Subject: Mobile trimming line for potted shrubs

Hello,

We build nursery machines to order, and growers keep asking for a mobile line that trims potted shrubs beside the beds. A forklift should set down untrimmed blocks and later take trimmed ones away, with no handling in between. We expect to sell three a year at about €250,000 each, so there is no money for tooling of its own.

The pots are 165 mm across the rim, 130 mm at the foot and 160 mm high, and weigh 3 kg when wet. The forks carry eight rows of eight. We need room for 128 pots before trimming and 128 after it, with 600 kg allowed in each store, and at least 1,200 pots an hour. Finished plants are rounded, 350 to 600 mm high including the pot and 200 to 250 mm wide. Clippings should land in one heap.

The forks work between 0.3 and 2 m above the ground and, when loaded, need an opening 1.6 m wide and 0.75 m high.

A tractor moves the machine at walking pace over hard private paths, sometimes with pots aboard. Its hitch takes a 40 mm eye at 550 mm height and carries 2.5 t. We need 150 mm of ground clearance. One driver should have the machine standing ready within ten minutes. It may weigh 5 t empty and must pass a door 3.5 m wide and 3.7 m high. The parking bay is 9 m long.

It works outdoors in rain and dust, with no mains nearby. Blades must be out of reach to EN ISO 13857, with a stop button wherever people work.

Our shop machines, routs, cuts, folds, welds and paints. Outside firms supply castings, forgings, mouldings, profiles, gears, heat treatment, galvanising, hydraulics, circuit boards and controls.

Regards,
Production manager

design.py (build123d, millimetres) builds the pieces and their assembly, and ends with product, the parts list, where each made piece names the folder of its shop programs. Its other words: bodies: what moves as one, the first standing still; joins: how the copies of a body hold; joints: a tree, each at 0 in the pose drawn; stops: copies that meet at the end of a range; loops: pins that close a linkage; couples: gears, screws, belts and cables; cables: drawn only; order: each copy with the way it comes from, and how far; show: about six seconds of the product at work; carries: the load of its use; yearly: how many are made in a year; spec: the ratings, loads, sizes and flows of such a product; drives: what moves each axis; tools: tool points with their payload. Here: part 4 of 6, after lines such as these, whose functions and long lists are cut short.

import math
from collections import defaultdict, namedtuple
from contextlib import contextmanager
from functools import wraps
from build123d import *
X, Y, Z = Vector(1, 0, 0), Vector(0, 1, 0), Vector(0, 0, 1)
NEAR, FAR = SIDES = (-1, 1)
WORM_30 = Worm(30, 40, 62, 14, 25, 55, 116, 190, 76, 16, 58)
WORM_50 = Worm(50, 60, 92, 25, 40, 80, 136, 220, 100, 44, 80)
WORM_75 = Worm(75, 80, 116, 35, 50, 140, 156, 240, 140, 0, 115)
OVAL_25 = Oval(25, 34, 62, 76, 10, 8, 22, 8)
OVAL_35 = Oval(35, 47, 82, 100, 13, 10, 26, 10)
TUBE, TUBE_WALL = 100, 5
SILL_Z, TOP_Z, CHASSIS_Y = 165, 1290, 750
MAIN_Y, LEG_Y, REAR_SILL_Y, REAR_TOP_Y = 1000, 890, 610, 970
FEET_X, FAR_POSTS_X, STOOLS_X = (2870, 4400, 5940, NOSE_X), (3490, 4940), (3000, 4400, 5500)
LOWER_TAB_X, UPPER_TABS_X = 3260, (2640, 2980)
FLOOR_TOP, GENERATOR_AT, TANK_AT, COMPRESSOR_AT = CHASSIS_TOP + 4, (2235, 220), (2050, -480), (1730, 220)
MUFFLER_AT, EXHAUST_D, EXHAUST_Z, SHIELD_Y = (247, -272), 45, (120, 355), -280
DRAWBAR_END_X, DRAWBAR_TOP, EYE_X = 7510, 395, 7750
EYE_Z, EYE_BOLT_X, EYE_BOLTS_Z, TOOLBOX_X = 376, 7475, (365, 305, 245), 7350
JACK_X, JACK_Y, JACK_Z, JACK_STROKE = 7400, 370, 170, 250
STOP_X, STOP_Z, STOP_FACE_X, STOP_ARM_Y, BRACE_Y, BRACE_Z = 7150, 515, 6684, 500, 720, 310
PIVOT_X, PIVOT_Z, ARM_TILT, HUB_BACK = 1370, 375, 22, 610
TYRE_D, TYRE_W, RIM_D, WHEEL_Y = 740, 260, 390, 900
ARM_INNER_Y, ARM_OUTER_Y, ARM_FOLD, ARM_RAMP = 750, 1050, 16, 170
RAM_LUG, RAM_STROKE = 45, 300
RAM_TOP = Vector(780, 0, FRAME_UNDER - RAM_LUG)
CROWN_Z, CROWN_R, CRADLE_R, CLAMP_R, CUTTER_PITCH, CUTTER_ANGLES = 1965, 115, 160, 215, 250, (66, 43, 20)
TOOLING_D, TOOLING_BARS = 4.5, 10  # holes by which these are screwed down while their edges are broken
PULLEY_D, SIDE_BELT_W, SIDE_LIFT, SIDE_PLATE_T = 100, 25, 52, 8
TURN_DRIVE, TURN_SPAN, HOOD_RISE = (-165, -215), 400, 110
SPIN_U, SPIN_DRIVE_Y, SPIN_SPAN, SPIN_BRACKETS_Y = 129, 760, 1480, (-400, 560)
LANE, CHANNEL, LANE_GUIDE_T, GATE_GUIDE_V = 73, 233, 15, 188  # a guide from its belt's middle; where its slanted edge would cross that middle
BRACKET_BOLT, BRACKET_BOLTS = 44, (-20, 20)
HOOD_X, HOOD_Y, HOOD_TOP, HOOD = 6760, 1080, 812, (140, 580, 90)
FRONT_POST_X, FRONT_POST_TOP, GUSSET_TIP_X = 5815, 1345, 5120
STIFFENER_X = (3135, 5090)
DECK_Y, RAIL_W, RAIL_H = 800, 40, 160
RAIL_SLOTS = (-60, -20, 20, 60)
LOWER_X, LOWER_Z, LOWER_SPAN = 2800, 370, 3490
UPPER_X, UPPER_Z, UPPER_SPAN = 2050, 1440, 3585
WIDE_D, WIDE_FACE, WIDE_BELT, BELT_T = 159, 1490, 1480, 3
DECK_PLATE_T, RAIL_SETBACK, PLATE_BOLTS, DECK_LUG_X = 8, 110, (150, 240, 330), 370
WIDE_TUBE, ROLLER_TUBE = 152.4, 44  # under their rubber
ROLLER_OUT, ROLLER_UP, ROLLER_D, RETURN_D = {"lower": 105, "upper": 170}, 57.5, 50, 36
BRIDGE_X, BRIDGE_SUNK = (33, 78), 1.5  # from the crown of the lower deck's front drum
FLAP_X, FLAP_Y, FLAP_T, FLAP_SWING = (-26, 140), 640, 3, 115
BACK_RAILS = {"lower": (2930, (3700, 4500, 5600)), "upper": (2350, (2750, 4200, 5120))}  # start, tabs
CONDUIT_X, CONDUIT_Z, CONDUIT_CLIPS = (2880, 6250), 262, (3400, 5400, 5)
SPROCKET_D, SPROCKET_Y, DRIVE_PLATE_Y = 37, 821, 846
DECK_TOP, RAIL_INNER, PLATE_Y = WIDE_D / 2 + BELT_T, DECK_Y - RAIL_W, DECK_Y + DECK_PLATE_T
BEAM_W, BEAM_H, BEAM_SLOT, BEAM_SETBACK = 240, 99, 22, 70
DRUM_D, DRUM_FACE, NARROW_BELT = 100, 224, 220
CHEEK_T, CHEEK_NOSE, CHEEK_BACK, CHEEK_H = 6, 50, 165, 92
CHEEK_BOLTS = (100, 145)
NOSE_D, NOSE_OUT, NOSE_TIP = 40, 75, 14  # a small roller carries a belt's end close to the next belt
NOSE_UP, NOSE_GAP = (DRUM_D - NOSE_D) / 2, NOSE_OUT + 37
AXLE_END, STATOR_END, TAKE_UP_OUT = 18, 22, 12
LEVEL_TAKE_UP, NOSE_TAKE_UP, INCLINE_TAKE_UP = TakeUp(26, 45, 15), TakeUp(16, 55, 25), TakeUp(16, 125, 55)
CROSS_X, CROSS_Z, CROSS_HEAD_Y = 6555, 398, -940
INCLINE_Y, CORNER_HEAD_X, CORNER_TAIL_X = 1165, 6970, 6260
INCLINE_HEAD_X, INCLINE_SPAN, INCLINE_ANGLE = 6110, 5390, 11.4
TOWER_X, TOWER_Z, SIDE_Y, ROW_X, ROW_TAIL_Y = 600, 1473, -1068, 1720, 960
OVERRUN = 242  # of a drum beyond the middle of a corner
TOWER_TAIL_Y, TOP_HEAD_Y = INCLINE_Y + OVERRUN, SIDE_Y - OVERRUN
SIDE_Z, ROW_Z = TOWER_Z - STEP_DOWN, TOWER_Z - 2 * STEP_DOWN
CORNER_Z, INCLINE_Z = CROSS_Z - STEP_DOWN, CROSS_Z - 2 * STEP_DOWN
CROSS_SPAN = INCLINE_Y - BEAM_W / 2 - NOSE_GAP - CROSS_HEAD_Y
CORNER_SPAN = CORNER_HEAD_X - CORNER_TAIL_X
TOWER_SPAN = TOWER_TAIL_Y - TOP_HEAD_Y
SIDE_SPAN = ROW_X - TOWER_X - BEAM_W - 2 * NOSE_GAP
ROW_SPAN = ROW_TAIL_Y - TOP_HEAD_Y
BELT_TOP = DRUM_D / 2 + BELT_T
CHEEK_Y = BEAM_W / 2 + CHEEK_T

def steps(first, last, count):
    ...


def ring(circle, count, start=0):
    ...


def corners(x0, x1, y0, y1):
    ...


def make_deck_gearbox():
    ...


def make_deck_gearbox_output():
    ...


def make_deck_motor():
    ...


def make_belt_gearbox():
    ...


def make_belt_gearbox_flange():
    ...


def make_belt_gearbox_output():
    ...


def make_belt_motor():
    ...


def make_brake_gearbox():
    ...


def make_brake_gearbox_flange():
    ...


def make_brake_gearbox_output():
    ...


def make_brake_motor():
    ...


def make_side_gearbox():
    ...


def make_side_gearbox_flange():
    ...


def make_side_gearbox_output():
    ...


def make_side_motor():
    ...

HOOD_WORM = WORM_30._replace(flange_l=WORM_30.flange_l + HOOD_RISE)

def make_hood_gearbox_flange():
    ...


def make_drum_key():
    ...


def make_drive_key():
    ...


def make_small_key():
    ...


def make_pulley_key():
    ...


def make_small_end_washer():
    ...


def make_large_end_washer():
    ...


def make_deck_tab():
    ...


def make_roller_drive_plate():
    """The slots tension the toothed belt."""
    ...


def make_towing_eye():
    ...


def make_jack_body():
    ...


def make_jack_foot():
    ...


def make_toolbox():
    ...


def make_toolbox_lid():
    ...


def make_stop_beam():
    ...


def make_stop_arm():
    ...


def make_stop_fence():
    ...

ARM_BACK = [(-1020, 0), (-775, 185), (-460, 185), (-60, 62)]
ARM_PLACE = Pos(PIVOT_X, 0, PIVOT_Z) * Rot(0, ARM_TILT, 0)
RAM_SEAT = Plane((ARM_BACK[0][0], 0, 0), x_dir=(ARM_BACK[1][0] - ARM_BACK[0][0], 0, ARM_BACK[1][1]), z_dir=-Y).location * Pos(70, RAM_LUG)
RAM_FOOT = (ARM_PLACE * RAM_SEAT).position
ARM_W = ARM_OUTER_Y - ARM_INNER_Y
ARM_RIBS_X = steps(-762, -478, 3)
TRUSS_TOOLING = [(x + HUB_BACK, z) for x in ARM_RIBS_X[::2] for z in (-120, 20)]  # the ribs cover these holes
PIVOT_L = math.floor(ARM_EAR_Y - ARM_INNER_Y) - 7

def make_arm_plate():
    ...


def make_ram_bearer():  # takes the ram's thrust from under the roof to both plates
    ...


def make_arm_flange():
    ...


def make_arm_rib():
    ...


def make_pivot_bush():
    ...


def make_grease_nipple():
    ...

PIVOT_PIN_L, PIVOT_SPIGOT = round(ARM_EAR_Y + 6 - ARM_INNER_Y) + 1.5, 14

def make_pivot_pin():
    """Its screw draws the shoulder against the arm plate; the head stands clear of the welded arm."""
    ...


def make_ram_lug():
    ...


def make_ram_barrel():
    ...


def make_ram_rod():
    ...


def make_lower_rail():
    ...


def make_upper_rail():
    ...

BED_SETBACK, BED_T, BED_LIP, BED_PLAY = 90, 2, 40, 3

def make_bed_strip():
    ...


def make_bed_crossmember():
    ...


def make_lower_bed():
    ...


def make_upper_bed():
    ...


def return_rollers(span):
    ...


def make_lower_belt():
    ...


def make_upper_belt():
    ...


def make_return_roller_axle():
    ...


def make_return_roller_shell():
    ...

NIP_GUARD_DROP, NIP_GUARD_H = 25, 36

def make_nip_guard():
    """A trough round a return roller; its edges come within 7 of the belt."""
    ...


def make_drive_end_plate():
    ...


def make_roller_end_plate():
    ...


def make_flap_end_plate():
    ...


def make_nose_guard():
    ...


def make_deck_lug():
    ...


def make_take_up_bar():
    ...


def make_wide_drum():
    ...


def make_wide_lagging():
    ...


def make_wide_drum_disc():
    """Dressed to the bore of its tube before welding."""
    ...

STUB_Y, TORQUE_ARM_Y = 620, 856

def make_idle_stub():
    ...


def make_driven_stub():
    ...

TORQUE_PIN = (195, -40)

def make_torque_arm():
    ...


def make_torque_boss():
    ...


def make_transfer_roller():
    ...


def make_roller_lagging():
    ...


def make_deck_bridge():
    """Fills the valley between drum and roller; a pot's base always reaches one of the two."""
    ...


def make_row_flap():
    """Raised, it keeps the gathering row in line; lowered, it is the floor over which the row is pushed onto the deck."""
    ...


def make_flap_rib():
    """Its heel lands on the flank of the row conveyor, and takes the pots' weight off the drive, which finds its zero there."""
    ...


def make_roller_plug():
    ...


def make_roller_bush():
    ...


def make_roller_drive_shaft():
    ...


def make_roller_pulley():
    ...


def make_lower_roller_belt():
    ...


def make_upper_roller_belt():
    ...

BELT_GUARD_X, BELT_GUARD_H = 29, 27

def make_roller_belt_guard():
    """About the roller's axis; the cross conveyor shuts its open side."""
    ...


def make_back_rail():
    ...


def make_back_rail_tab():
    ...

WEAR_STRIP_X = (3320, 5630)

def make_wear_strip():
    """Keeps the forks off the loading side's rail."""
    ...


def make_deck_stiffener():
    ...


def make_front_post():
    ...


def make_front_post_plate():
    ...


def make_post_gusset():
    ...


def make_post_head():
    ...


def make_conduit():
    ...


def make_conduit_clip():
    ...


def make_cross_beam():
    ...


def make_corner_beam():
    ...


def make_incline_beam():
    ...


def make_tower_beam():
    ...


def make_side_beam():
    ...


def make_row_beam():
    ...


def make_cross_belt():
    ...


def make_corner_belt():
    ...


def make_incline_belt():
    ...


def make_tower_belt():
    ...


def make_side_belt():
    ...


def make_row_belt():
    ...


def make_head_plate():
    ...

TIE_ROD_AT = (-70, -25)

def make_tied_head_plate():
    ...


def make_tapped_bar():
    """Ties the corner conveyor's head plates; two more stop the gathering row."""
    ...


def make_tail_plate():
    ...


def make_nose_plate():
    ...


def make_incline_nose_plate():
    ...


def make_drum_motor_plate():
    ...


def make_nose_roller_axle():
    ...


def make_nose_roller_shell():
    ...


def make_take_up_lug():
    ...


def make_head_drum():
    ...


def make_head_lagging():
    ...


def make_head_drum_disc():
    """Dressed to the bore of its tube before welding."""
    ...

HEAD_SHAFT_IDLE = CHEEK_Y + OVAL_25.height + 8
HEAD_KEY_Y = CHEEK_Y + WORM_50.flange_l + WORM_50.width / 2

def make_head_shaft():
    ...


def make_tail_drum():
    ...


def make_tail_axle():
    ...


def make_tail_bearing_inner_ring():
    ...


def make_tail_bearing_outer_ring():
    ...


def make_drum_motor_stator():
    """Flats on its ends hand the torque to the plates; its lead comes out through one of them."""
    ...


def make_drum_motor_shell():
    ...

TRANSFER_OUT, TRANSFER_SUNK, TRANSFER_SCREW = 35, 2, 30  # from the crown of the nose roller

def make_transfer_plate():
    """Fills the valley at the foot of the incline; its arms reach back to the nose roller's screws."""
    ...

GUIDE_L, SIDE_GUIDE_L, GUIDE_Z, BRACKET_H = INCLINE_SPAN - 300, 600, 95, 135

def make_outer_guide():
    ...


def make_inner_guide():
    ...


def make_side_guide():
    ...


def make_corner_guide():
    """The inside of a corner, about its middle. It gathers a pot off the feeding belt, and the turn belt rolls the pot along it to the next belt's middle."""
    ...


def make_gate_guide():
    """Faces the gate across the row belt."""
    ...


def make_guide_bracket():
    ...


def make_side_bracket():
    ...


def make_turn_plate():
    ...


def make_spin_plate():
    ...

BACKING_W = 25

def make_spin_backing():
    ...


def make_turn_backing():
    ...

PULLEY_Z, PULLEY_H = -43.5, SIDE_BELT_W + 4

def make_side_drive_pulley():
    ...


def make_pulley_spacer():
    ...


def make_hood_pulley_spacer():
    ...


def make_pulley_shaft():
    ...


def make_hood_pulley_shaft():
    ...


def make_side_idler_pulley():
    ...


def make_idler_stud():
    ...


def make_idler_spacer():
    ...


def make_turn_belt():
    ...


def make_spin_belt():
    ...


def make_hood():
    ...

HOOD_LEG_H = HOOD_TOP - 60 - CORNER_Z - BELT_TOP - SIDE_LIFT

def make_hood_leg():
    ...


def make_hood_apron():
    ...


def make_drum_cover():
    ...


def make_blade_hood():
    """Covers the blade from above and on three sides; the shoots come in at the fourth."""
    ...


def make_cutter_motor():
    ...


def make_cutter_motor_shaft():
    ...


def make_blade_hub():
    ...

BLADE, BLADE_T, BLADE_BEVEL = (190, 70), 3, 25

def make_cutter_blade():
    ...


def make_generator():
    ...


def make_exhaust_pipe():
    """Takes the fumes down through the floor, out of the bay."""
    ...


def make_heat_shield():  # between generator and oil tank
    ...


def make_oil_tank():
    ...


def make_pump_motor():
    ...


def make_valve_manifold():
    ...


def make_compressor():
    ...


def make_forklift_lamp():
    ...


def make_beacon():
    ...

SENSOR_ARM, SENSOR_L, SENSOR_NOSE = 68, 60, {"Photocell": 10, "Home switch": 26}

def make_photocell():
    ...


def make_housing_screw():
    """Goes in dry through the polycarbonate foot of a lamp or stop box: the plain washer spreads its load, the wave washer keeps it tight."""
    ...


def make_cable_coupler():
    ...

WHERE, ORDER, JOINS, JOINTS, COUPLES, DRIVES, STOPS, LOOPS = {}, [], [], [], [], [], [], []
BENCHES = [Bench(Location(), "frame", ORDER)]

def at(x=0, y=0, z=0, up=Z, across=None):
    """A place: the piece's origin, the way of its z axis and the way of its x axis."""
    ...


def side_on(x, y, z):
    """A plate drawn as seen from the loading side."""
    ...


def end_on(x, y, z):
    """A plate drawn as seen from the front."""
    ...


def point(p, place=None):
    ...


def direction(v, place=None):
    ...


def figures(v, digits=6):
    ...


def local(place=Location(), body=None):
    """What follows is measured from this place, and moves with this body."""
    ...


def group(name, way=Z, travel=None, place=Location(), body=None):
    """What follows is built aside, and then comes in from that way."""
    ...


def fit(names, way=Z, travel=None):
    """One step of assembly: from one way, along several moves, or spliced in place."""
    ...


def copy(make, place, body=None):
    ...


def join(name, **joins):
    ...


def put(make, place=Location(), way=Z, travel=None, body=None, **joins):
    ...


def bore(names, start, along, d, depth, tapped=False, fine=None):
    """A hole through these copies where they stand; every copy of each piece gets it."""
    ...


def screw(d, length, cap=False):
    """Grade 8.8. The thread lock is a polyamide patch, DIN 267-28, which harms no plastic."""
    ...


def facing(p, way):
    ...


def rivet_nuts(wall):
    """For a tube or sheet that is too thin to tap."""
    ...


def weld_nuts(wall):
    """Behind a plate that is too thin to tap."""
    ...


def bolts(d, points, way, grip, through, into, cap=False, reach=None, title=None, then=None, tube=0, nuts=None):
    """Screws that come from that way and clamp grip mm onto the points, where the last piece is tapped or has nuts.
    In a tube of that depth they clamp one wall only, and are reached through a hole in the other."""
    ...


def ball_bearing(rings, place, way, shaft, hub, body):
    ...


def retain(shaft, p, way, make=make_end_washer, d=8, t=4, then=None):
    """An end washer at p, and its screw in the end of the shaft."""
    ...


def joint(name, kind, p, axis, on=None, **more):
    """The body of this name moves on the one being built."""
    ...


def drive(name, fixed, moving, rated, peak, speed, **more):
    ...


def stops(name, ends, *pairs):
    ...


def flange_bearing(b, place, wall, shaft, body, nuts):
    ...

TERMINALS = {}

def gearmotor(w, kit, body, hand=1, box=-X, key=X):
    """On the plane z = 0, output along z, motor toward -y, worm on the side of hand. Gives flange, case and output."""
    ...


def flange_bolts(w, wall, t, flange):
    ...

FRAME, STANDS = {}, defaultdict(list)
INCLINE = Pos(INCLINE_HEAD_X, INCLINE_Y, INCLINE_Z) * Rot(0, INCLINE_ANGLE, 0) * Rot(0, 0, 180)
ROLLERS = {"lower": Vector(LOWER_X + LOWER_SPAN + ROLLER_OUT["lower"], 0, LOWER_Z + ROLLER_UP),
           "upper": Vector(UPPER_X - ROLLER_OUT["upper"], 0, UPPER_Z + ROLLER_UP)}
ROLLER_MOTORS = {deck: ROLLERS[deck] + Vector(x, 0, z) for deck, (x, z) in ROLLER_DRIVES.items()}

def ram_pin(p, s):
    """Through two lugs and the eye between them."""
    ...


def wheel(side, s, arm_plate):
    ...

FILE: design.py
def wheel_arm(side, s, make_roof, make_truss):
    name, out, (_, roof_start, roof_end, _) = f"{side} arm", Y * s, ARM_BACK
    for y, way in ((ARM_INNER_Y + 32.5, -out), (ARM_INNER_Y + PIVOT_L - 25.5, out)):
        put(make_pivot_bush, at(PIVOT_X, s * y, PIVOT_Z, way), way, 40, press=FRAME["pivot", s])
    nipple = (PIVOT_X - 35, s * WHEEL_Y, PIVOT_Z)
    bore(FRAME["pivot", s], nipple, X, 6, 16, True)
    put(make_grease_nipple, facing(nipple, -X), -X)
    joint(name, "hinge", (PIVOT_X, s * WHEEL_Y, PIVOT_Z), -Y)
    with group(name, -X, 150, ARM_PLACE, name):
        inner = put(make_arm_plate, side_on(0, s * (ARM_INNER_Y - 7.5), 0))
        roof = put(make_roof, at((roof_start[0] + roof_end[0]) / 2, s * WHEEL_Y, roof_end[1], -Z), out, weld=inner)
        bearer = put(make_ram_bearer, Pos(0, s * WHEEL_Y + ARM_W / 2) * RAM_SEAT * Pos(0, -RAM_LUG - 30), out, weld=[inner, roof])
        truss = put(make_truss, side_on(-HUB_BACK, s * (ARM_OUTER_Y + 3) + 3, 0), out, weld=[roof, bearer])
        flange = put(make_arm_flange, at(ARM_BACK[0][0] + 20, s * (ARM_OUTER_Y + 21), -161, X), out, weld=truss)
        for x in ARM_RIBS_X:
            put(make_arm_rib, at(x, s * (ARM_OUTER_Y + 6), -157, X * s, out), out, weld=[truss, flange])
        for y in (-22, 22):
            put(make_ram_lug, Pos(0, s * LEG_Y + y) * RAM_SEAT, weld=roof)
        bore(inner, out * (ARM_INNER_Y - 15), out, 35.2, 15)
        bore(truss, out * ARM_INNER_Y, out, 40.2, PIVOT_PIN_L)
        for x, z in TRUSS_TOOLING:
            bore(truss, (x - HUB_BACK, s * ARM_OUTER_Y, z), out, TOOLING_D, 6)
        wheel(side, s, inner)
    with local(ARM_PLACE, name):
        pin = put(make_pivot_pin, at(0, s * (ARM_INNER_Y - PIVOT_SPIGOT), 0, out), out, 300)
        retain(pin, out * (ARM_INNER_Y - 15), -out, make_large_end_washer, 12, 6)
    top, foot, along = RAM_TOP + out * LEG_Y, RAM_FOOT + out * LEG_Y, (RAM_FOOT - RAM_TOP).normalized()
    swing = joint(f"{side} ram barrel", "hinge", top, Y)
    ram = joint(f"{side} ram", "slide", top, along, swing, range=[0, RAM_STROKE])
    parts = [copy(make, at(*top, along, along.cross(Y)), body) for make, body in ((make_ram_barrel, swing), (make_ram_rod, ram))]
    fit(parts, [Y.cross(along) * 31, X * -100, out * 600])
    ram_pin(top, s)
    with local(body=name):
        ram_pin(foot, s)
    LOOPS.append({"between": [ram, name], "at": figures(foot), "axis": [0, 1, 0]})
    drive(ram, *parts, 24000, 27000, 30)  # it carries 11 kN with both decks full
    stops(ram, (0, RAM_STROKE), parts, parts)


def front_end():
    jack = joint("jack", "slide", (JACK_X, JACK_Y, JACK_Z), -Z, range=[0, JACK_STROKE])
    parts = copy(make_jack_body, at(JACK_X, JACK_Y)), copy(make_jack_foot, at(JACK_X, JACK_Y), jack)
    fit(parts, Y)
    bolts(12, [(JACK_X + x, JACK_Y - 50, JACK_Z + z) for x, z in corners(-58, 58, -50, 50)], Y, 10, parts[0], FRAME["jack plate"])
    drive(jack, *parts, 24000, 27000, 30)  # it carries 19 kN with both decks full
    stops(jack, (0, JACK_STROKE), parts, parts)
    eye = put(make_towing_eye, at(EYE_BOLT_X, 0, EYE_Z), X)
    for s, cheek in zip(SIDES, FRAME["drawbar"]):
        bolts(20, [(EYE_BOLT_X, s * TUBE / 2, z) for z in EYE_BOLTS_Z], Y * s, 10, cheek, eye)
    with group("front stop", Z, 100, Pos(0, 0, STOP_Z)):
        beam = put(make_stop_beam, at(STOP_X, -DECK_Y, 0, Y))
        arms = {y: put(make_stop_arm, at(STOP_FACE_X + 2, y, 0, X), -X) for y in (-STOP_ARM_Y, STOP_ARM_Y)}
        fence = put(make_stop_fence, end_on(STOP_FACE_X, 0, -5), -X)
        for y, arm in arms.items():
            bolts(8, [(STOP_X - RAIL_W / 2, y, z) for z in RAIL_SLOTS[1:3]], X, RAIL_W, beam, arm, reach=16)
            bolts(6, [(STOP_FACE_X + 2, y, z) for z in RAIL_SLOTS[1:3]], -X, 2, fence, arm, reach=12)
    for s in SIDES:
        bolts(8, [(STOP_X, s * DECK_Y, STOP_Z + z) for z in RAIL_SLOTS[1:3]], Y * s, 10, FRAME["stop post", s], beam, reach=16)
    with local(Pos(TOOLBOX_X, 0, DRAWBAR_TOP + 5)):
        box = put(make_toolbox)
        bolts(8, [(0, y, 0) for y in (-130, 130)], Z, 4, box, FRAME["shelf"], nuts=weld_nuts(5))
        put(make_toolbox_lid, at(0, 0, 215), snap=box)


def power_unit():
    floor = FRAME["floor"]
    with local(Pos(GENERATOR_AT[0], SHIELD_Y, FLOOR_TOP)):
        bolts(8, [(x, 25, 0) for x in (-115, 115)], Z, 2, put(make_heat_shield, at(0, 0, 240, Y, -X), travel=1200), floor, nuts=rivet_nuts(4))
    with local(Pos(*GENERATOR_AT, FLOOR_TOP)):
        generator = put(make_generator, travel=1200)
        bolts(8, corners(-313, 313, -330, 330), Z, 6, generator, floor, nuts=weld_nuts(4))
        bore(floor, MUFFLER_AT, -Z, EXHAUST_D + 20, 4)
        put(make_exhaust_pipe, at(*MUFFLER_AT, EXHAUST_Z[0] - FLOOR_TOP), -Z, 250, clamp=generator)
    with local(Pos(*COMPRESSOR_AT, FLOOR_TOP)):
        bolts(8, corners(-145, 145, -170, 170), Z, 6, put(make_compressor, travel=1200), floor, nuts=weld_nuts(4))
    with local(Pos(*TANK_AT, FLOOR_TOP)):
        tank = put(make_oil_tank, travel=1200)
        bolts(8, corners(-428, 428, -150, 150), Z, 6, tank, floor, nuts=weld_nuts(4))
        with local(at(-230, 0, 520, Z, -Y)):
            bolts(12, ring(265, 4, 45), Z, 14, put(make_pump_motor, travel=700), tank, then=Z * 400)  # IEC 132 B5
        with local(Pos(100, 0, 520)):
            bolts(8, [(-163, 0), (163, 0)], Z, 10, put(make_valve_manifold, travel=700), tank)


# ---------------------------------------------------------------- Layout: wide decks
OUTER_SLOTS = RAIL_SLOTS[0], RAIL_SLOTS[-1]
TRANSFERS = {"lower": ("lower transfer", "lower transfer roller"), "upper": ("flap drive", "row flap")}


def rail_bolts(places, s, grip, through, rail, d=8, tube=0):
    """Into the floors of a deck rail's slots; places are x and z."""
    bolts(d, [(x, s * DECK_Y, z) for x, z in places], Y * s, grip, through, rail, reach=17 if tube else 14, tube=tube)


def sensor(name, place, on, make=make_photocell, then=None):
    with local(place):
        bolts(4, [(-14, -4, 0), (14, -4, 0)], Z, 4, put(make, way=[Z * 35, then] if then else Z, travel=35), on, then=then)
        TERMINALS[name] = point((0, SENSOR_ARM, SENSOR_L - SENSOR_NOSE[make.piece])), direction(Z)


def wide_drum(name, driven_side=None):
    """The inner discs are plug-welded through the tube. Gives the lagging and the stubs."""
    stubs = {}
    with group(f"{name} drum", -X, body=name):
        drum = put(make_wide_drum, at(0, -WIDE_FACE / 2, 0, Y))
        for s in SIDES:
            with group(f"{name} stub {s}", Y * s):
                stubs[s] = put(make_driven_stub if s == driven_side else make_idle_stub, at(0, s * STUB_Y, 0, Y * s, Z))
                put(make_wide_drum_disc, side_on(0, s * (STUB_Y + 10), 0), -Y * s, weld=[stubs[s], drum])
                put(make_wide_drum_disc, side_on(0, s * (WIDE_FACE / 2 - 9), 0), Y * s, 260, weld=[stubs[s], drum])
            for x, z in ring(WIDE_TUBE, 4):
                bore(drum, (x, s * (STUB_Y + 10), z), (-x, 0, -z), 10, 6)
        lagging = put(make_wide_lagging, at(0, -WIDE_FACE / 2, 0, Y), Y, WIDE_FACE + 250, glue=drum)
    return lagging, stubs

def drive_end(name, rails, far):
    """The driven drum at the origin, on slotted plates; the deck lies toward +x, and far is the side of the gearmotor."""
    drum, stubs = wide_drum(name, far)
    for s in SIDES:
        out, rail, y = Y * s, rails[s * far], s * (PLATE_Y + 11)
        with group(f"{name} plate {s}", out):
            cheek = put(make_drive_end_plate, side_on(0, s * (DECK_Y + DECK_PLATE_T / 2), 0))
            put(make_nose_guard, at(0, s * DECK_Y, 0, -out), -out, weld=cheek)
            put(make_deck_lug, at(DECK_LUG_X - 4, y, 0, X, Z), out, weld=cheek)
            if s == far:
                anchor = put(make_torque_boss, at(TORQUE_PIN[0], s * PLATE_Y, TORQUE_PIN[1], out), out, weld=cheek)
        rail_bolts([(x, z) for x in PLATE_BOLTS for z in RAIL_SLOTS], s, DECK_PLATE_T, [], rail)
        flange_bearing(OVAL_35, at(0, s * PLATE_Y, 0, out), cheek, stubs[s], name, weld_nuts(DECK_PLATE_T))
        bar = put(make_take_up_bar, at(DECK_LUG_X + 35, s * (DECK_Y + 15), -75, Z, X * s), out)
        rail_bolts([(DECK_LUG_X + 35, z) for z in OUTER_SLOTS], s, 30, bar, rail)
        bore(bar, (DECK_LUG_X + 35 - 10 * s, y, 0), X * s, 10, 20, True)
        put(screw(10, 80), facing((DECK_LUG_X + 80, y, 0), X), X, 60)
        if s != far:
            sensor(f"{name} photocell", at(35, s * PLATE_Y, 58, out, X * -s), cheek)
    out = Y * far
    put(make_drum_key, at(0, far * (TORQUE_ARM_Y + WORM_75.width / 2), 0, out, Z), body=name, press=stubs[far])
    with group(f"{name} drive", out):
        arm = put(make_torque_arm, side_on(0, far * (TORQUE_ARM_Y - 3), 0))
        with local(at(0, far * TORQUE_ARM_Y, 0, out, Z * -far)):
            _, case, output = gearmotor(WORM_75, (make_deck_gearbox, None, make_deck_gearbox_output, make_deck_motor), name, -far, X * -far, X * -far)
            flange_bolts(WORM_75, arm, 6, case)
    bolts(10, [(TORQUE_PIN[0], far * (TORQUE_ARM_Y - 6), TORQUE_PIN[1])], out, 6, arm, anchor)
    with local(body=name):
        retain(stubs[far], out * (TORQUE_ARM_Y + WORM_75.width), out, make_large_end_washer, 12, 6)
    TERMINALS[name] = TERMINALS[name][0] + direction(X) * 0.3 * WORM_75.motor_d - Z * 18, direction(X)
    drive(name, case, output, 320, 480, 42)
    return drum


def keyed_pulley(shaft):
    put(make_small_key, way=X, travel=10, press=shaft)
    return put(make_roller_pulley, at(0, 0, -10), clamp=shaft)


def roller_end(deck, name, rails, far):
    """The idle drum at the origin. Beyond it the lower deck has a bridge and a rubber roller, the upper deck the row flap."""
    drum, stubs = wide_drum(name)
    roller, plugs, cheeks = TRANSFERS[deck][1], {}, {}
    with group(roller, -X, None, Pos(-ROLLER_OUT[deck], 0, ROLLER_UP), roller):
        tube = put(make_transfer_roller, at(0, -WIDE_FACE / 2, 0, Y))
        for s in SIDES:
            plugs[s] = put(make_roller_plug, at(0, s * (WIDE_FACE / 2 - 20), 0, Y * s, Z), Y * s, weld=tube)
        if deck == "lower":
            put(make_roller_lagging, at(0, -WIDE_FACE / 2, 0, Y), Y, WIDE_FACE + 100, glue=tube)
        else:
            flap = put(make_row_flap, at(0, 0, (ROLLER_TUBE + FLAP_T) / 2), weld=tube)
            for y in steps(80 - FLAP_Y, FLAP_Y - 80, 5):
                put(make_flap_rib, side_on(0, y, 0), -Z, weld=[tube, flap])
    for s in SIDES:
        out, seat = Y * s, Vector(-ROLLER_OUT[deck], s * PLATE_Y, ROLLER_UP)
        with group(f"{name} plate {s}", out):
            cheeks[s] = cheek = put(make_roller_end_plate if deck == "lower" else make_flap_end_plate, side_on(0, s * (DECK_Y + DECK_PLATE_T / 2), 0))
            bore(cheek, seat, -out, 25, DECK_PLATE_T)
            put(make_roller_bush, at(*seat, -out), -out, press=cheek)
        rail_bolts([(x, z) for x in PLATE_BOLTS for z in RAIL_SLOTS], s, DECK_PLATE_T, cheek, rails[s * far])
        flange_bearing(OVAL_35, at(0, s * PLATE_Y, 0, out), cheek, stubs[s], name, weld_nuts(DECK_PLATE_T))
        if s != far and deck == "lower":
            sensor("row arrival photocell", at(sum(PLATE_BOLTS[1:]) / 2, s * PLATE_Y, RAIL_SLOTS[-1] + 4, out, X * -s), cheek)
    if deck == "lower":
        bridge = put(make_deck_bridge, at(-sum(BRIDGE_X) / 2, 0, DECK_TOP - BRIDGE_SUNK, -Z))
        for s, cheek in cheeks.items():
            bolts(6, [(-43, s * DECK_Y, 62), (-60, s * DECK_Y, 48)], Y * s, DECK_PLATE_T, cheek, bridge, nuts=rivet_nuts(3))
    with local(at(-ROLLER_OUT[deck], -far * SPROCKET_Y, ROLLER_UP, Y * -far, Z), roller):
        return drum, keyed_pulley(plugs[-far])


def roller_drive(deck, driven, make_belt, kit, across, hand, box, axis, speed, **swing):
    name, roller = joint(TRANSFERS[deck][0], "hinge", ROLLER_MOTORS[deck], axis, **swing), joint(TRANSFERS[deck][1], "hinge", ROLLERS[deck], axis)
    face = DRIVE_PLATE_Y + WORM_50.flange_l + WORM_50.width
    with local(Pos(ROLLER_MOTORS[deck])):
        with group(f"{name} drive", -Y):
            base = put(make_roller_drive_plate, side_on(0, 4 - DRIVE_PLATE_Y, 0))
            with local(at(0, -DRIVE_PLATE_Y, 0, -Y, across)):
                flange, case, output = gearmotor(WORM_50, kit, name, hand, box)
                flange_bolts(WORM_50, base, 8, flange)
            with local(body=name):
                with group(f"{name} shaft", Y, None, at(0, 1 - face, 0, Y, across)):
                    shaft = put(make_roller_drive_shaft)
                    put(make_drive_key, at(0, 0, WORM_50.width / 2 + 5), X, press=shaft)
                retain(shaft, Y * -face, -Y)
                with local(at(0, -SPROCKET_Y, 0, Y, across)):
                    pulley = keyed_pulley(shaft)
        for k, spacer in zip(SIDES, FRAME["spacers", deck]):
            bolts(8, [(k * 80, 8 - DRIVE_PLATE_Y, z) for z in (-25, 25)], -Y, 8, [], spacer)
    belt = put(make_belt, side_on(*(ROLLERS[deck] - Y * SPROCKET_Y)), "wound")
    COUPLES.append({"follows": roller, "drive": name, "between": [driven, pulley], "belt": belt})
    drive(name, case, output, 8, 12, speed, brake=kit is BRAKE_KIT)  # its inverter limits the torque to what the toothed belt bears


def wide_deck(deck, x, z, span, driven_at, makes, way):
    """From its rear drum. Gives the rails and the pulley of the transfer roller."""
    make_rail, make_bed, make_belt = makes
    first, far = BED_SETBACK + 20, -1 if driven_at else 1
    with group(f"{deck} deck", way, 400, Pos(x, 0, z)):
        strips = [put(make_bed_strip, at(BED_SETBACK + 4, s * (RAIL_INNER - 3), WIDE_D / 2 - BED_T - 40, X)) for s in SIDES]
        members = {u: put(make_bed_crossmember, at(u, 6 - RAIL_INNER, WIDE_D / 2 - BED_T - 30, Y), weld=strips) for u in steps(first, LOWER_SPAN - first, 8)}
        rails = {}
        for s, strip in zip(SIDES, strips):
            rails[s] = put(make_rail, at(RAIL_SETBACK, s * (DECK_Y - RAIL_W / 2), 0, X, Y * s), Y * s)
            seats = [(u, s * RAIL_INNER, RAIL_SLOTS[2]) for u in steps(first + 85, LOWER_SPAN - first - 85, 5)]
            for seat in seats:
                bore(strip, seat, -Y * s, 10, 6)  # ISO 273 coarse
            bolts(8, seats, -Y * s, 6, [], rails[s], reach=18)
            for end, u in zip(("rear", "front"), return_rollers(span)):
                bore(rails[s], (u, s * RAIL_INNER, RAIL_SLOTS[0]), Y * s, 8.1, 22)
                if s == NEAR:
                    roller, place = joint(f"{deck} {end} return roller", "hinge", (u, 0, RAIL_SLOTS[0]), Y), side_on(u, 0, RAIL_SLOTS[0])
                    fit([copy(make_return_roller_axle, place), copy(make_return_roller_shell, place * Pos(0, 0, -750), roller)], Y)
        for u in return_rollers(span) * (deck == "upper"):
            trough = put(make_nip_guard, at(u, 0, RAIL_SLOTS[0] - NIP_GUARD_DROP), -Z)
            for s in SIDES:
                bolts(6, [(u + k * 35, s * RAIL_INNER, RAIL_SLOTS[0]) for k in SIDES], -Y * s, 2, trough, rails[s], reach=16)
        sheet = put(make_bed, at((span + BED_PLAY) / 2, 0, WIDE_D / 2, -Z))
        bolts(6, [(BED_SETBACK, y, WIDE_D / 2 - 25) for y in steps(-660, 660, 4)], -X, BED_T, sheet, members[first], nuts=rivet_nuts(3))
        name, idler = joint(f"{deck} belt", "hinge", (driven_at, 0, 0), Y), joint(f"{deck} belt tail", "hinge", (span - driven_at, 0, 0), Y)
        with local(at(driven_at, 0, 0, Z, X * far)):
            head = drive_end(name, rails, far)
        with local(at(span - driven_at, 0, 0, Z, X * -far)):
            tail, pulley = roller_end(deck, idler, rails, -far)
        COUPLES.append({"follows": idler, "drive": name, "between": [tail, head], "belt": put(make_belt, side_on(0, 0, 0), "wound")})
        start, tabs_x = BACK_RAILS[deck]
        with group(f"{deck} back rail"):
            tube = put(make_back_rail, at(start - x, DECK_Y - 50, DECK_TOP + 26, X))
            tabs = [put(make_back_rail_tab, side_on(u - x, DECK_Y + 3, DECK_TOP), Y, weld=tube) for u in tabs_x]
        for u, tab in zip(tabs_x, tabs):
            rail_bolts([(u - x, RAIL_SLOTS[-1])], FAR, 6, tab, rails[FAR])
    for u in FAR_POSTS_X:
        rail_bolts([(u + k * 60, z + slot) for k in SIDES for slot in (RAIL_SLOTS if deck == "upper" else OUTER_SLOTS)], FAR, 5, FRAME["far post", u], rails[FAR], tube=80)
    return rails, pulley


def decks():
    low_slot, high_slot = LOWER_Z + RAIL_SLOTS[0], UPPER_Z + RAIL_SLOTS[0]
    lower, pulley = wide_deck("lower", LOWER_X, LOWER_Z, LOWER_SPAN, 0, (make_lower_rail, make_lower_bed, make_lower_belt), [Z * 320, Y * -2000])
    rail_bolts([(LOWER_TAB_X + u, low_slot) for u in (-22, 22)], NEAR, 8, FRAME["lower tab"], lower[NEAR])
    strip = put(make_wear_strip, at(WEAR_STRIP_X[1], -DECK_Y - 3, LOWER_Z + RAIL_H / 2 + 3, -X))
    rail_bolts([(x, LOWER_Z + RAIL_SLOTS[-1]) for x in steps(WEAR_STRIP_X[0] + 40, WEAR_STRIP_X[1] - 40, 5)], NEAR, 3, strip, lower[NEAR], 6)
    with local(Pos(ROLLERS["lower"].X - BELT_GUARD_X, -DECK_Y - 10)):
        guard = put(make_roller_belt_guard, at(BELT_GUARD_X, 2 - BELT_GUARD_H, ROLLERS["lower"].Z, -Y), [Y * -40, X * -80, Y * -300])
        seats = [Vector(-16, 0, z) for z in (248, 272)]
        fit([copy(make_small_end_washer, facing(p - Y * 2, -Y)) for p in seats], -Y, 17)
        bolts(6, seats, -Y, 5, guard, FRAME["corner plate", NEAR])
    roller_drive("lower", pulley, make_lower_roller_belt, BELT_KIT, -Z, -1, -X, Y, 280)
    upper, pulley = wide_deck("upper", UPPER_X, UPPER_Z, UPPER_SPAN, UPPER_SPAN, (make_upper_rail, make_upper_bed, make_upper_belt), Z)
    for s in SIDES:
        for x, tab in zip(UPPER_TABS_X, FRAME["upper tabs", s]):
            rail_bolts([(x + u, high_slot) for u in (-22, 22)], s, 8, tab, upper[s])
    roller_drive("upper", pulley, make_upper_roller_belt, BRAKE_KIT, X, 1, Z, -Y, 84, range=[0, FLAP_SWING])
    stops("flap drive", [0], ("Flap rib-3", FRAME["row belt"]))
    stiffener = put(make_deck_stiffener, at(STIFFENER_X[0], -DECK_Y - 25, high_slot - 10, X), -Y)
    rail_bolts([(x, high_slot) for x in steps(STIFFENER_X[0] + 55, STIFFENER_X[1] - 55, 4)], NEAR, 4, stiffener, upper[NEAR], tube=50)
    y = -PLATE_Y - 40
    with group("front post", -Y):
        post = put(make_front_post, at(FRONT_POST_X, y, LOWER_Z - RAIL_H / 2))
        foot = put(make_front_post_plate, side_on(FRONT_POST_X, -DECK_Y - DECK_PLATE_T / 2, LOWER_Z), Y, weld=post)
        head = put(make_post_head, at(GUSSET_TIP_X, y, FRONT_POST_TOP + 4, X), weld=post)
        gussets = [put(make_post_gusset, side_on(FRONT_POST_X - 40, y + s * 28, FRONT_POST_TOP), Y * s, weld=[post, head]) for s in SIDES]
        tab = put(make_deck_tab, side_on(GUSSET_TIP_X + 40, -DECK_Y - 4, UPPER_Z - 85), Y, weld=head)
    rail_bolts([(FRONT_POST_X + u, LOWER_Z + slot) for u in (-130, 90) for slot in RAIL_SLOTS], NEAR, DECK_PLATE_T, foot, lower[NEAR])
    bolts(10, [(FRONT_POST_X + 95, -DECK_Y, SILL_Z + z) for z in (-5, 25)], -Y, DECK_PLATE_T, foot, FRAME["rail", NEAR])
    rail_bolts([(GUSSET_TIP_X + 40 + u, high_slot) for u in (-22, 22)], NEAR, 8, tab, upper[NEAR])
    with local(side_on(FRONT_POST_X - 195, y - 31, FRONT_POST_TOP - 65)):
        bolts(4, [(50, -32, 0), (50, 32, 0)], Z, 6, put(make_forklift_lamp), gussets[0], title=make_housing_screw)
        TERMINALS["forklift lamp"] = point((70, 0, 25)), X
    with group("conduit", [Y * -40, X * -150, Y * -300]):
        pipe = put(make_conduit, end_on(CONDUIT_X[0], -DECK_Y - 25, CONDUIT_Z))
        clips = {x: put(make_conduit_clip, end_on(x, -DECK_Y - 25, CONDUIT_Z), X, CONDUIT_X[1] - x + 20, clamp=pipe) for x in steps(*CONDUIT_CLIPS)}
    for x, clip in clips.items():
        rail_bolts([(x, low_slot)], NEAR, 5, clip, lower[NEAR], 6)


# ---------------------------------------------------------------- Layout: narrow conveyors
BELT_KIT = make_belt_gearbox, make_belt_gearbox_flange, make_belt_gearbox_output, make_belt_motor
BRAKE_KIT = make_brake_gearbox, make_brake_gearbox_flange, make_brake_gearbox_output, make_brake_motor
BRACKET_V, GUIDE_BRACKET_V = sum(CHEEK_BOLTS) / 2 - OVERRUN, CROSS_X - CORNER_TAIL_X - sum(CHEEK_BOLTS) / 2
COUPLERS = {"incline brake": 530, "incline belt": 640, "corner belt": 750}  # along the incline
CORNER_BRACKETS = {("tower belt", FAR): None, ("tower belt tail", NEAR): None, ("row belt", NEAR): None, ("corner belt tail", NEAR): None}


def side_bracket(x, y):
    """On the flank of a beam, its shelf at the height of a side belt's plate."""
    s = math.copysign(1, y)
    return put(make_side_bracket, at(x, y, BELT_TOP + SIDE_LIFT - SIDE_PLATE_T - BRACKET_H / 2, Y * s, X * -s), Y * s, 40)


def beam_bracket(beam, x, s):
    bracket = side_bracket(x, s * BEAM_W / 2)
    bolts(8, [(x + u - sum(CHEEK_BOLTS) / 2, s * BEAM_W / 2, z) for u in CHEEK_BOLTS for z in (-BEAM_SLOT, BEAM_SLOT)], Y * s, CHEEK_T, bracket, beam, reach=14)
    return bracket


def hood_bracket(beam):
    FRAME["hood bracket"] = beam_bracket(beam, CORNER_HEAD_X - CROSS_X + BRACKET_V, NEAR)


def tower_brackets(beam):
    for k in SIDES:
        for y in SPIN_BRACKETS_Y:
            FRAME["spin bracket", k, y] = beam_bracket(beam, y - TOP_HEAD_Y, -k)
    FRAME["entry guide bracket"] = beam_bracket(beam, INCLINE_Y - GUIDE_BRACKET_V - TOP_HEAD_Y, NEAR)


def row_brackets(beam):
    FRAME["row guide bracket"] = beam_bracket(beam, OVERRUN + GUIDE_BRACKET_V, FAR)
    FRAME["gate guide bracket"] = beam_bracket(beam, OVERRUN + GATE_GUIDE_V, NEAR)


def cheek_bolts(cheek, beam, s, end=None):
    plates = [cheek]
    if (end, s) in CORNER_BRACKETS:
        plates.append(side_bracket(sum(CHEEK_BOLTS) / 2, s * CHEEK_Y))
        CORNER_BRACKETS[end, s] = plates[1]
    bolts(8, [(x, s * BEAM_W / 2, z) for x in CHEEK_BOLTS for z in (-BEAM_SLOT, BEAM_SLOT)], Y * s, CHEEK_T * len(plates), plates, beam, reach=14)


def head_end(name, beam, motor_side, kit):
    """The driven drum at the origin, with its bearing on one side and its gearmotor on the other."""
    out, tied = Y * motor_side, name == "corner belt"
    make_plate, tie = make_tied_head_plate if tied else make_head_plate, Vector(TIE_ROD_AT[0], 0, TIE_ROD_AT[1])
    with group(f"{name} head drum", -X, body=name):
        shaft = put(make_head_shaft, at(0, -motor_side * HEAD_SHAFT_IDLE, 0, out, Z))
        drum = put(make_head_drum, at(0, -DRUM_FACE / 2, 0, Y), Y, 400)
        for s in SIDES:
            put(make_head_drum_disc, side_on(0, s * (DRUM_FACE / 2 - 9), 0), Y * s, weld=[shaft, drum])
        lagging = put(make_head_lagging, at(0, -DRUM_FACE / 2, 0, Y), Y, 400, glue=drum)
        put(make_drive_key, at(0, motor_side * HEAD_KEY_Y, 0, out, Z), press=shaft)
    cheek = put(make_plate, side_on(0, -motor_side * (CHEEK_Y - CHEEK_T / 2), 0), -out)
    cheek_bolts(cheek, beam, -motor_side)
    flange_bearing(OVAL_25, at(0, -motor_side * CHEEK_Y, 0, -out), cheek, shaft, name, weld_nuts(CHEEK_T))
    with group(f"{name} drive", out):
        cheek = put(make_plate, side_on(0, motor_side * (CHEEK_Y - CHEEK_T / 2), 0))
        if tied:
            rod = put(make_tapped_bar, at(*(tie - out * BEAM_W / 2), out), -out)
            bolts(8, [tie + out * BEAM_W / 2], out, CHEEK_T, cheek, rod, reach=12)
        with local(at(0, motor_side * CHEEK_Y, 0, out, X * -motor_side)):
            flange, case, output = gearmotor(WORM_50, kit, name, motor_side, X * -motor_side, Y)
            flange_bolts(WORM_50, cheek, CHEEK_T, flange)
    cheek_bolts(cheek, beam, motor_side, name)
    if tied:
        bolts(8, [tie - out * BEAM_W / 2], -out, CHEEK_T, [], rod, reach=12)
    drive(name, case, output, 52, 95, 280, brake=kit is not BELT_KIT)
    return lagging


def nose_roller(name, sense):
    """Gives its spindle and its shell."""
    place, body = side_on(-NOSE_OUT, 0, NOSE_UP), joint(f"{name} nose", "hinge", (-NOSE_OUT, 0, NOSE_UP), Y * sense)
    parts = copy(make_nose_roller_axle, place), copy(make_nose_roller_shell, place * Pos(0, 0, -DRUM_FACE / 2), body)
    fit(parts, -X)
    return parts


def nose_bolts(spindle, cheeks, bridge=False):
    lips = [put(make_transfer_plate, at(-NOSE_OUT - TRANSFER_OUT, 0, BELT_TOP - TRANSFER_SUNK, -Z))] if bridge else []
    for s, cheek in zip(SIDES, cheeks):
        bolts(8, [(-NOSE_OUT, s * BEAM_W / 2, NOSE_UP)], Y * s, CHEEK_T + 2 * bridge, [cheek, *lips], spindle, reach=12)
        if bridge:
            bolts(6, [(TRANSFER_SCREW - NOSE_OUT, s * CHEEK_Y, NOSE_UP)], Y * s, 2, lips, cheek)


def take_up(name, beam, axle, make_plate, take, seat, way):
    """Slotted plates that carry a fixed axle at the seat; a screw through each of its ends jacks it that way."""
    cheeks, lug, length = [], seat - way * (take.drawn + take.lug), take.lug + take.travel + AXLE_END // 2
    for s in SIDES:
        out = Y * s * (CHEEK_Y + TAKE_UP_OUT)
        with group(f"{name} plate {s}", Y * s):
            cheeks.append(put(make_plate, side_on(0, s * (CHEEK_Y - CHEEK_T / 2), 0)))
            put(make_take_up_lug, at(*(lug - way * 4 + Y * s * (CHEEK_Y + 11)), way, Y.cross(way)), Y * s, weld=cheeks[-1])
        cheek_bolts(cheeks[-1], beam, s, name)
        bore(axle, seat + out + way * AXLE_END / 2, -way, 8, AXLE_END, True)
        put(screw(8, length), facing(lug + out + way * length, way), way)
    return cheeks


def drum_motor_end(name, beam, run):
    """Gives the drum and the nose roller."""
    z, cheeks = -NOSE_TAKE_UP.drawn, []
    joint(name, "hinge", (0, 0, z), Y * run)
    stator, drum = copy(make_drum_motor_stator, at(0, -BEAM_W / 2 - 30, z, Y)), copy(make_drum_motor_shell, at(0, -DRUM_FACE / 2, z, Y), name)
    fit([stator, drum], -X)
    spindle, nose = nose_roller(name, run)
    for s in SIDES:
        cheeks.append(put(make_drum_motor_plate, side_on(0, s * (CHEEK_Y - CHEEK_T / 2), 0), Y * s))
        cheek_bolts(cheeks[-1], beam, s)
    nose_bolts(spindle, cheeks)
    TERMINALS[name] = point((0, BEAM_W / 2 + 30, z)), direction(Y)
    drive(name, stator, drum, 30, 55, 280)
    return drum, nose


def conveyor(name, make_beam, make_belt, span, place, run, motor_side=FAR, kit=BELT_KIT, take=NOSE_TAKE_UP, bridge=False, way=Z, fittings=None):
    """From the driven drum at the origin along x to the tail drum. run: 1 if it carries toward the tail."""
    make_plate = {LEVEL_TAKE_UP: make_tail_plate, NOSE_TAKE_UP: make_nose_plate, INCLINE_TAKE_UP: make_incline_nose_plate}[take]
    nosed, idlers = take is not LEVEL_TAKE_UP, {}
    seat, tighten = (Z * -take.drawn, -Z) if nosed else (Vector(), -X)
    with group(f"{name} conveyor", way, 400, place):
        beam = put(make_beam, end_on(BEAM_SETBACK, 0, 0))
        if kit:
            joint(name, "hinge", (0, 0, 0), Y * run)
            head = head_end(name, beam, motor_side, kit)
        else:
            head, idlers[f"{name} nose"] = drum_motor_end(name, beam, run)
        with local(at(span, 0, 0, Z, -X)):
            idler = joint(f"{name} tail", "hinge", seat, Y * -run)
            with group(f"{name} tail drum", -X, place=at(*seat, Y.cross(tighten), -tighten)):
                idlers[idler] = tail = put(make_tail_drum, at(0, -DRUM_FACE / 2, 0, Y), body=idler)
                axle = put(make_tail_axle, at(0, -BEAM_W / 2 - 30, 0, Y), Y, 280)
                for s in SIDES:
                    ball_bearing((make_tail_bearing_inner_ring, make_tail_bearing_outer_ring), at(0, s * (DRUM_FACE / 2 - 12), 0, Y * s), Y * s, axle, tail, idler)
            if nosed:
                spindle, idlers[f"{idler} nose"] = nose_roller(idler, -run)
            cheeks = take_up(idler, beam, axle, make_plate, take, seat, tighten)
            if nosed:
                nose_bolts(spindle, cheeks, bridge)
        belt = put(make_belt, side_on(0, 0, 0), "wound")
        if fittings:
            fittings(beam)
    COUPLES.extend({"follows": body, "drive": name, "between": [roller, head], "belt": belt} for body, roller in idlers.items())
    FRAME[name] = beam
    for place in STANDS[name]:
        with local(place):
            bolts(8, [(0, z + (ROW_Z - TOWER_Z) * (name == "row belt"), -4) for z in (-BEAM_SLOT, BEAM_SLOT)], Z, 8, [], beam, reach=14)


def incline_guides(beam):
    for name, x in COUPLERS.items():
        with local(side_on(x, -BEAM_W / 2, BEAM_SLOT)):
            bolts(6, [(0, 0, 0)], Z, 4, put(make_cable_coupler), beam, reach=14)
            for k in SIDES:
                TERMINALS[name, k] = point((5 * k, -76, 17)), direction(-Y)
    places = steps(450, GUIDE_L - 235, 4)
    for s in SIDES:
        with group(f"incline guide {s}", Y * s, 60):
            guide = put(make_outer_guide, at(100, 10 - BEAM_W / 2, GUIDE_Z, X)) if s == NEAR else put(make_inner_guide, at(100, BEAM_W / 2 - 8, GUIDE_Z, X))
            brackets = [put(make_guide_bracket, side_on(x, s * (BEAM_W / 2 + 2.5), 0), Y * s, weld=[guide] * (s == FAR)) for x in places]
        for x, bracket in zip(places, brackets):
            bolts(8, [(x, s * BEAM_W / 2, z) for z in (-BEAM_SLOT, BEAM_SLOT)], Y * s, 5, bracket, beam, reach=14)
            if s == NEAR:
                bolts(6, [(x, -BEAM_W / 2, GUIDE_Z)], -Y, 5, bracket, guide, reach=14)


def side_guide(beam):
    places = [SIDE_SPAN / 2 + k * 120 for k in SIDES]
    with group("side guide", Y, 60):
        guide = put(make_side_guide, at((SIDE_SPAN - SIDE_GUIDE_L) / 2, BEAM_W / 2 + 13, GUIDE_Z, X))
        brackets = [put(make_guide_bracket, side_on(x, BEAM_W / 2 + 2.5, 0), -Y, weld=guide) for x in places]
    for x, bracket in zip(places, brackets):
        bolts(8, [(x, BEAM_W / 2, z) for z in (-BEAM_SLOT, BEAM_SLOT)], Y, 5, bracket, beam, reach=14)


def narrow_conveyors():
    conveyor("cross belt", make_cross_beam, make_cross_belt, CROSS_SPAN, at(CROSS_X, CROSS_HEAD_Y, CROSS_Z, Z, Y), 1, NEAR)
    conveyor("tower belt", make_tower_beam, make_tower_belt, TOWER_SPAN, at(TOWER_X, TOP_HEAD_Y, TOWER_Z, Z, Y), -1, take=LEVEL_TAKE_UP,
             way=[Z * 110, Y * -2900], fittings=tower_brackets)
    conveyor("row belt", make_row_beam, make_row_belt, ROW_SPAN, at(ROW_X, TOP_HEAD_Y, ROW_Z, Z, Y), 1, NEAR, take=LEVEL_TAKE_UP, fittings=row_brackets)
    conveyor("side belt", make_side_beam, make_side_belt, SIDE_SPAN, at(ROW_X - BEAM_W / 2 - NOSE_GAP, SIDE_Y, SIDE_Z, Z, -X), -1, kit=None, fittings=side_guide)
    conveyor("incline belt", make_incline_beam, make_incline_belt, INCLINE_SPAN, INCLINE, 1, NEAR, BRAKE_KIT, INCLINE_TAKE_UP, fittings=incline_guides)
    conveyor("corner belt", make_corner_beam, make_corner_belt, CORNER_SPAN, at(CORNER_HEAD_X, INCLINE_Y, CORNER_Z, Z, -X), 1, NEAR, bridge=True, fittings=hood_bracket)


# ---------------------------------------------------------------- Layout: side belts
def side_belt(name, base, make_belt, span, motor_way, hand, box, sense, high=False):
    """Hangs under its plate, whose top is z = 0: the drive pulley at the origin, the idler along x."""
    w, make_flange, make_spacer, make_shaft = ((HOOD_WORM, make_hood_gearbox_flange, make_hood_pulley_spacer, make_hood_pulley_shaft) if high else
                                               (WORM_30, make_side_gearbox_flange, make_pulley_spacer, make_pulley_shaft))
    joint(name, "hinge", (0, 0, 0), Z * sense)
    with local(at(0, 0, 0, Z, Z.cross(direction(motor_way, BENCHES[-1].place.inverse())))):
        flange, case, output = gearmotor(w, (make_side_gearbox, make_flange, make_side_gearbox_output, make_side_motor), name, hand, box)
        flange_bolts(w, base, SIDE_PLATE_T, flange)
        with local(body=name):
            with group(f"{name} pulley", -Z, 260):
                shaft = put(make_shaft, at(0, 0, w.flange_l + w.width - 1, -Z))
                put(make_pulley_key, at(0, 0, PULLEY_Z + 21.5), X, press=shaft)
                pulley = put(make_side_drive_pulley, at(0, 0, PULLEY_Z), travel=260)
                put(make_spacer, at(0, 0, PULLEY_Z + PULLEY_H + 13))
                put(make_pulley_key, at(0, 0, w.flange_l + w.width - 39), X, press=shaft)
            retain(shaft, Z * (w.flange_l + w.width), Z, make_small_end_washer, 6, 3)
    idler = joint(f"{name} idler", "hinge", (span, 0, 0), Z * sense)
    # The stud stands on its head under the press: each seat is backed by the anvil, so no force goes through the balls
    with group(idler, -Z, None, Pos(span, 0, PULLEY_Z)):
        rings = make_tail_bearing_inner_ring, make_tail_bearing_outer_ring
        stud = put(make_idler_stud, at(0, 0, PULLEY_H, -Z))
        inner, outer = copy(rings[0], at()), copy(rings[1], at(), idler)
        fit([inner, outer], travel=60)
        join(inner, press=stud)
        wheel_ = put(make_side_idler_pulley, travel=60, body=idler, press=outer)
        ball_bearing(rings, at(0, 0, PULLEY_H - 12), Z, stud, wheel_, idler)
        put(make_idler_spacer, at(0, 0, PULLEY_H))
    bolts(8, [(span, 0, PULLEY_Z + PULLEY_H)], Z, -PULLEY_Z - PULLEY_H, [], stud)
    COUPLES.append({"follows": idler, "drive": name, "between": [wheel_, pulley], "belt": put(make_belt, at(0, 0, PULLEY_Z + 3.5 + SIDE_BELT_W / 2), "wound")})
    drive(name, case, output, 18, 30, 420)


def lane_guide(make, middle, u, v, seat, bracket, way=Z):
    """On a bracket whose screws lie about the seat."""
    shelf = Vector(middle) + Z * (BELT_TOP + SIDE_LIFT - SIDE_PLATE_T)
    guide = put(make, at(*(shelf + Z * LANE_GUIDE_T / 2), u.cross(v), u), way, 30)
    points = [shelf + u * seat[0] + v * (seat[1] + k) for k in BRACKET_BOLTS]
    fit([copy(make_small_end_washer, Pos(p + Z * LANE_GUIDE_T)) for p in points], travel=30)
    bolts(6, points, Z, LANE_GUIDE_T + 3, guide, bracket)


def corner(name, middle, u, v, bracket, motor_way, hand, box, sense, high=False, inner=None):
    """A side belt aslant over the corner: u points to its bracket, v away from the conveyor's dead end."""
    top = Vector(middle) + Z * (BELT_TOP + SIDE_LIFT)
    with group(name):
        base = put(make_turn_plate, at(*(top - Z * SIDE_PLATE_T / 2), u.cross(v), u))
        with local(at(*(top + u * TURN_DRIVE[0] + v * TURN_DRIVE[1]), Z, u + v)):
            y = u.cross(v).Z * (PULLEY_D - BACKING_W) / 2
            backing = put(make_turn_backing, at(65, y, -SIDE_PLATE_T - 15, X), -Z)
            bolts(6, [(x, y, -SIDE_PLATE_T) for x in (110, TURN_SPAN - 110)], Z, SIDE_PLATE_T, base, backing, reach=18)
            side_belt(name, base, make_turn_belt, TURN_SPAN, motor_way, hand, box, sense, high)
    bolts(6, [top - Z * SIDE_PLATE_T + u * (CHEEK_Y + BRACKET_BOLT) + v * (BRACKET_V + k) for k in BRACKET_BOLTS], Z, SIDE_PLATE_T, base, bracket)
    if inner:
        lane_guide(make_corner_guide, middle, u, v, (-BEAM_W / 2 - BRACKET_BOLT, GUIDE_BRACKET_V), inner, [Z * 30, v * -160, Z * 400, u * 320])
    return base


def hood(base):
    w, floor, y = HOOD[0], CORNER_Z + BELT_TOP + SIDE_LIFT, HOOD_Y + 120
    with group("hood", travel=350):
        top = put(make_hood, at(HOOD_X, HOOD_Y, HOOD_TOP, -Z))
        leg = put(make_hood_leg, at(HOOD_X - w / 2 + 6, y, floor + HOOD_LEG_H / 2, -X, -Y), -Z, weld=top)
        apron = put(make_hood_apron, end_on(HOOD_X + w / 2 + 1, y, HOOD_TOP - 177), X, weld=top)
        cover = put(make_drum_cover, end_on(HOOD_X + w / 2 + 2, y, HOOD_TOP - 287), X)
        bolts(6, [(HOOD_X + w / 2 + 2, y + k, HOOD_TOP - 255) for k in steps(-105, 105, 4)], X, 2, cover, apron, nuts=rivet_nuts(2))
        with local(Pos(HOOD_X, HOOD_Y + 220, HOOD_TOP)):
            bolts(4, [(0, -46, 0), (0, 46, 0)], Z, 5, put(make_beacon), top, title=make_housing_screw, nuts=rivet_nuts(2))
            TERMINALS["beacon"] = point((0, -35, 24)), -Y
    bolts(6, [(HOOD_X - w / 2 - 30, y + k, floor) for k in (-50, 50)], Z, 4, leg, base)

def side_belts():
    top = TOWER_Z + BELT_TOP + SIDE_LIFT
    for k, name in zip(SIDES, ("rear spin belt", "front spin belt")):
        with group(name, [X * k * 15, Z * 200, X * -k * 110, Y * -300], place=Pos(TOWER_X + k * SPIN_U, SPIN_DRIVE_Y, top)):
            base = put(make_spin_plate, at(0, 0, -SIDE_PLATE_T / 2, Z * k, X * k))
            backing = put(make_spin_backing, at(k * (BACKING_W - PULLEY_D) / 2, (k * (130 - SPIN_SPAN) - SPIN_SPAN) / 2, -SIDE_PLATE_T - 15, Y * k, X * k), -Z)
            bolts(6, [(-k * 35, y, -SIDE_PLATE_T) for y in steps(-125, 125 - SPIN_SPAN, 5)], Z, SIDE_PLATE_T, base, backing, reach=18)
            with local(at(0, 0, 0, Z, -Y)):
                side_belt(name, base, make_spin_belt, SPIN_SPAN, X * k, -k, Z, k)
        for y in SPIN_BRACKETS_Y:
            bolts(6, [(TOWER_X + k * (BEAM_W / 2 + BRACKET_BOLT), y + v, top - SIDE_PLATE_T) for v in BRACKET_BOLTS], Z, SIDE_PLATE_T, [], FRAME["spin bracket", k, y])
    hood(corner("hood turn", (CROSS_X, INCLINE_Y - CHEEK_T, CORNER_Z), Y, -X, FRAME["hood bracket"], -Y, 1, X, -1, True, CORNER_BRACKETS["corner belt tail", NEAR]))
    corner("entry turn", (TOWER_X, INCLINE_Y, TOWER_Z), -X, -Y, CORNER_BRACKETS["tower belt tail", NEAR], X + Y, 1, Z, -1, inner=FRAME["entry guide bracket"])
    corner("exit turn", (TOWER_X, SIDE_Y, TOWER_Z), -X, Y, CORNER_BRACKETS["tower belt", FAR], X - Y, -1, -X, -1)
    corner("row turn", (ROW_X, SIDE_Y, ROW_Z), X, Y, CORNER_BRACKETS["row belt", NEAR], -X, 1, X, -1, inner=FRAME["row guide bracket"])
    lane_guide(make_gate_guide, (ROW_X, SIDE_Y, ROW_Z), X, Y, (BEAM_W / 2 + BRACKET_BOLT, GATE_GUIDE_V), FRAME["gate guide bracket"])


# ---------------------------------------------------------------- Layout: lifts, cutters, pusher and gate
def cutter(name, wall):
    """The blade is below a 5 mm wall on z = 0, the motor above it."""
    blade_z = CROWN_R - CRADLE_R
    joint(name, "hinge", (0, 0, 0), -Z)
    case, shaft = copy(make_cutter_motor, at(0, 0, 5)), copy(make_cutter_motor_shaft, at(0, 0, blade_z + 3.5), name)
    fit([case, shaft])
    bolts(6, [(x, y, 5) for x, y in corners(-31, 31, -31, 31)], -Z, 7, [wall, put(make_blade_hood, at(up=-Z), -Z)], case, reach=10)
    with local(Pos(0, 0, blade_z + BLADE_T), name):
        put(make_small_key, at(0, 0, 20.5), X, 20, press=shaft)
        hub = put(make_blade_hub, at(0, 0, 34, -Z), -Z)
        blade = put(make_cutter_blade, at(0, 0, -BLADE_T / 2), -Z)
        bolts(8, [(0, 0, 0)], -Z, BLADE_T, blade, shaft, reach=12)
        bolts(6, [(-21, 0, 0), (21, 0, 0)], -Z, BLADE_T, blade, hub)
    for s in SIDES:
        TERMINALS[name, s] = point((-40, s * 13, 85)), direction(-X)
    TERMINALS[name, "drain"] = point((-40, 0, 55)), direction(-X)
    drive(name, case, shaft, 1.5, 5, 28500)  # 30 bar each when all four cut, 100 bar for one alone; 19 l/min give 50 m/s at the tips


def housing_bolts(housing, through):
    with local(BENCHES[-1].place.inverse() * WHERE[housing]):
        bolts(8, [(-42, -27, 0), (42, 27, 0)], -Z, 10, through, housing, reach=14)
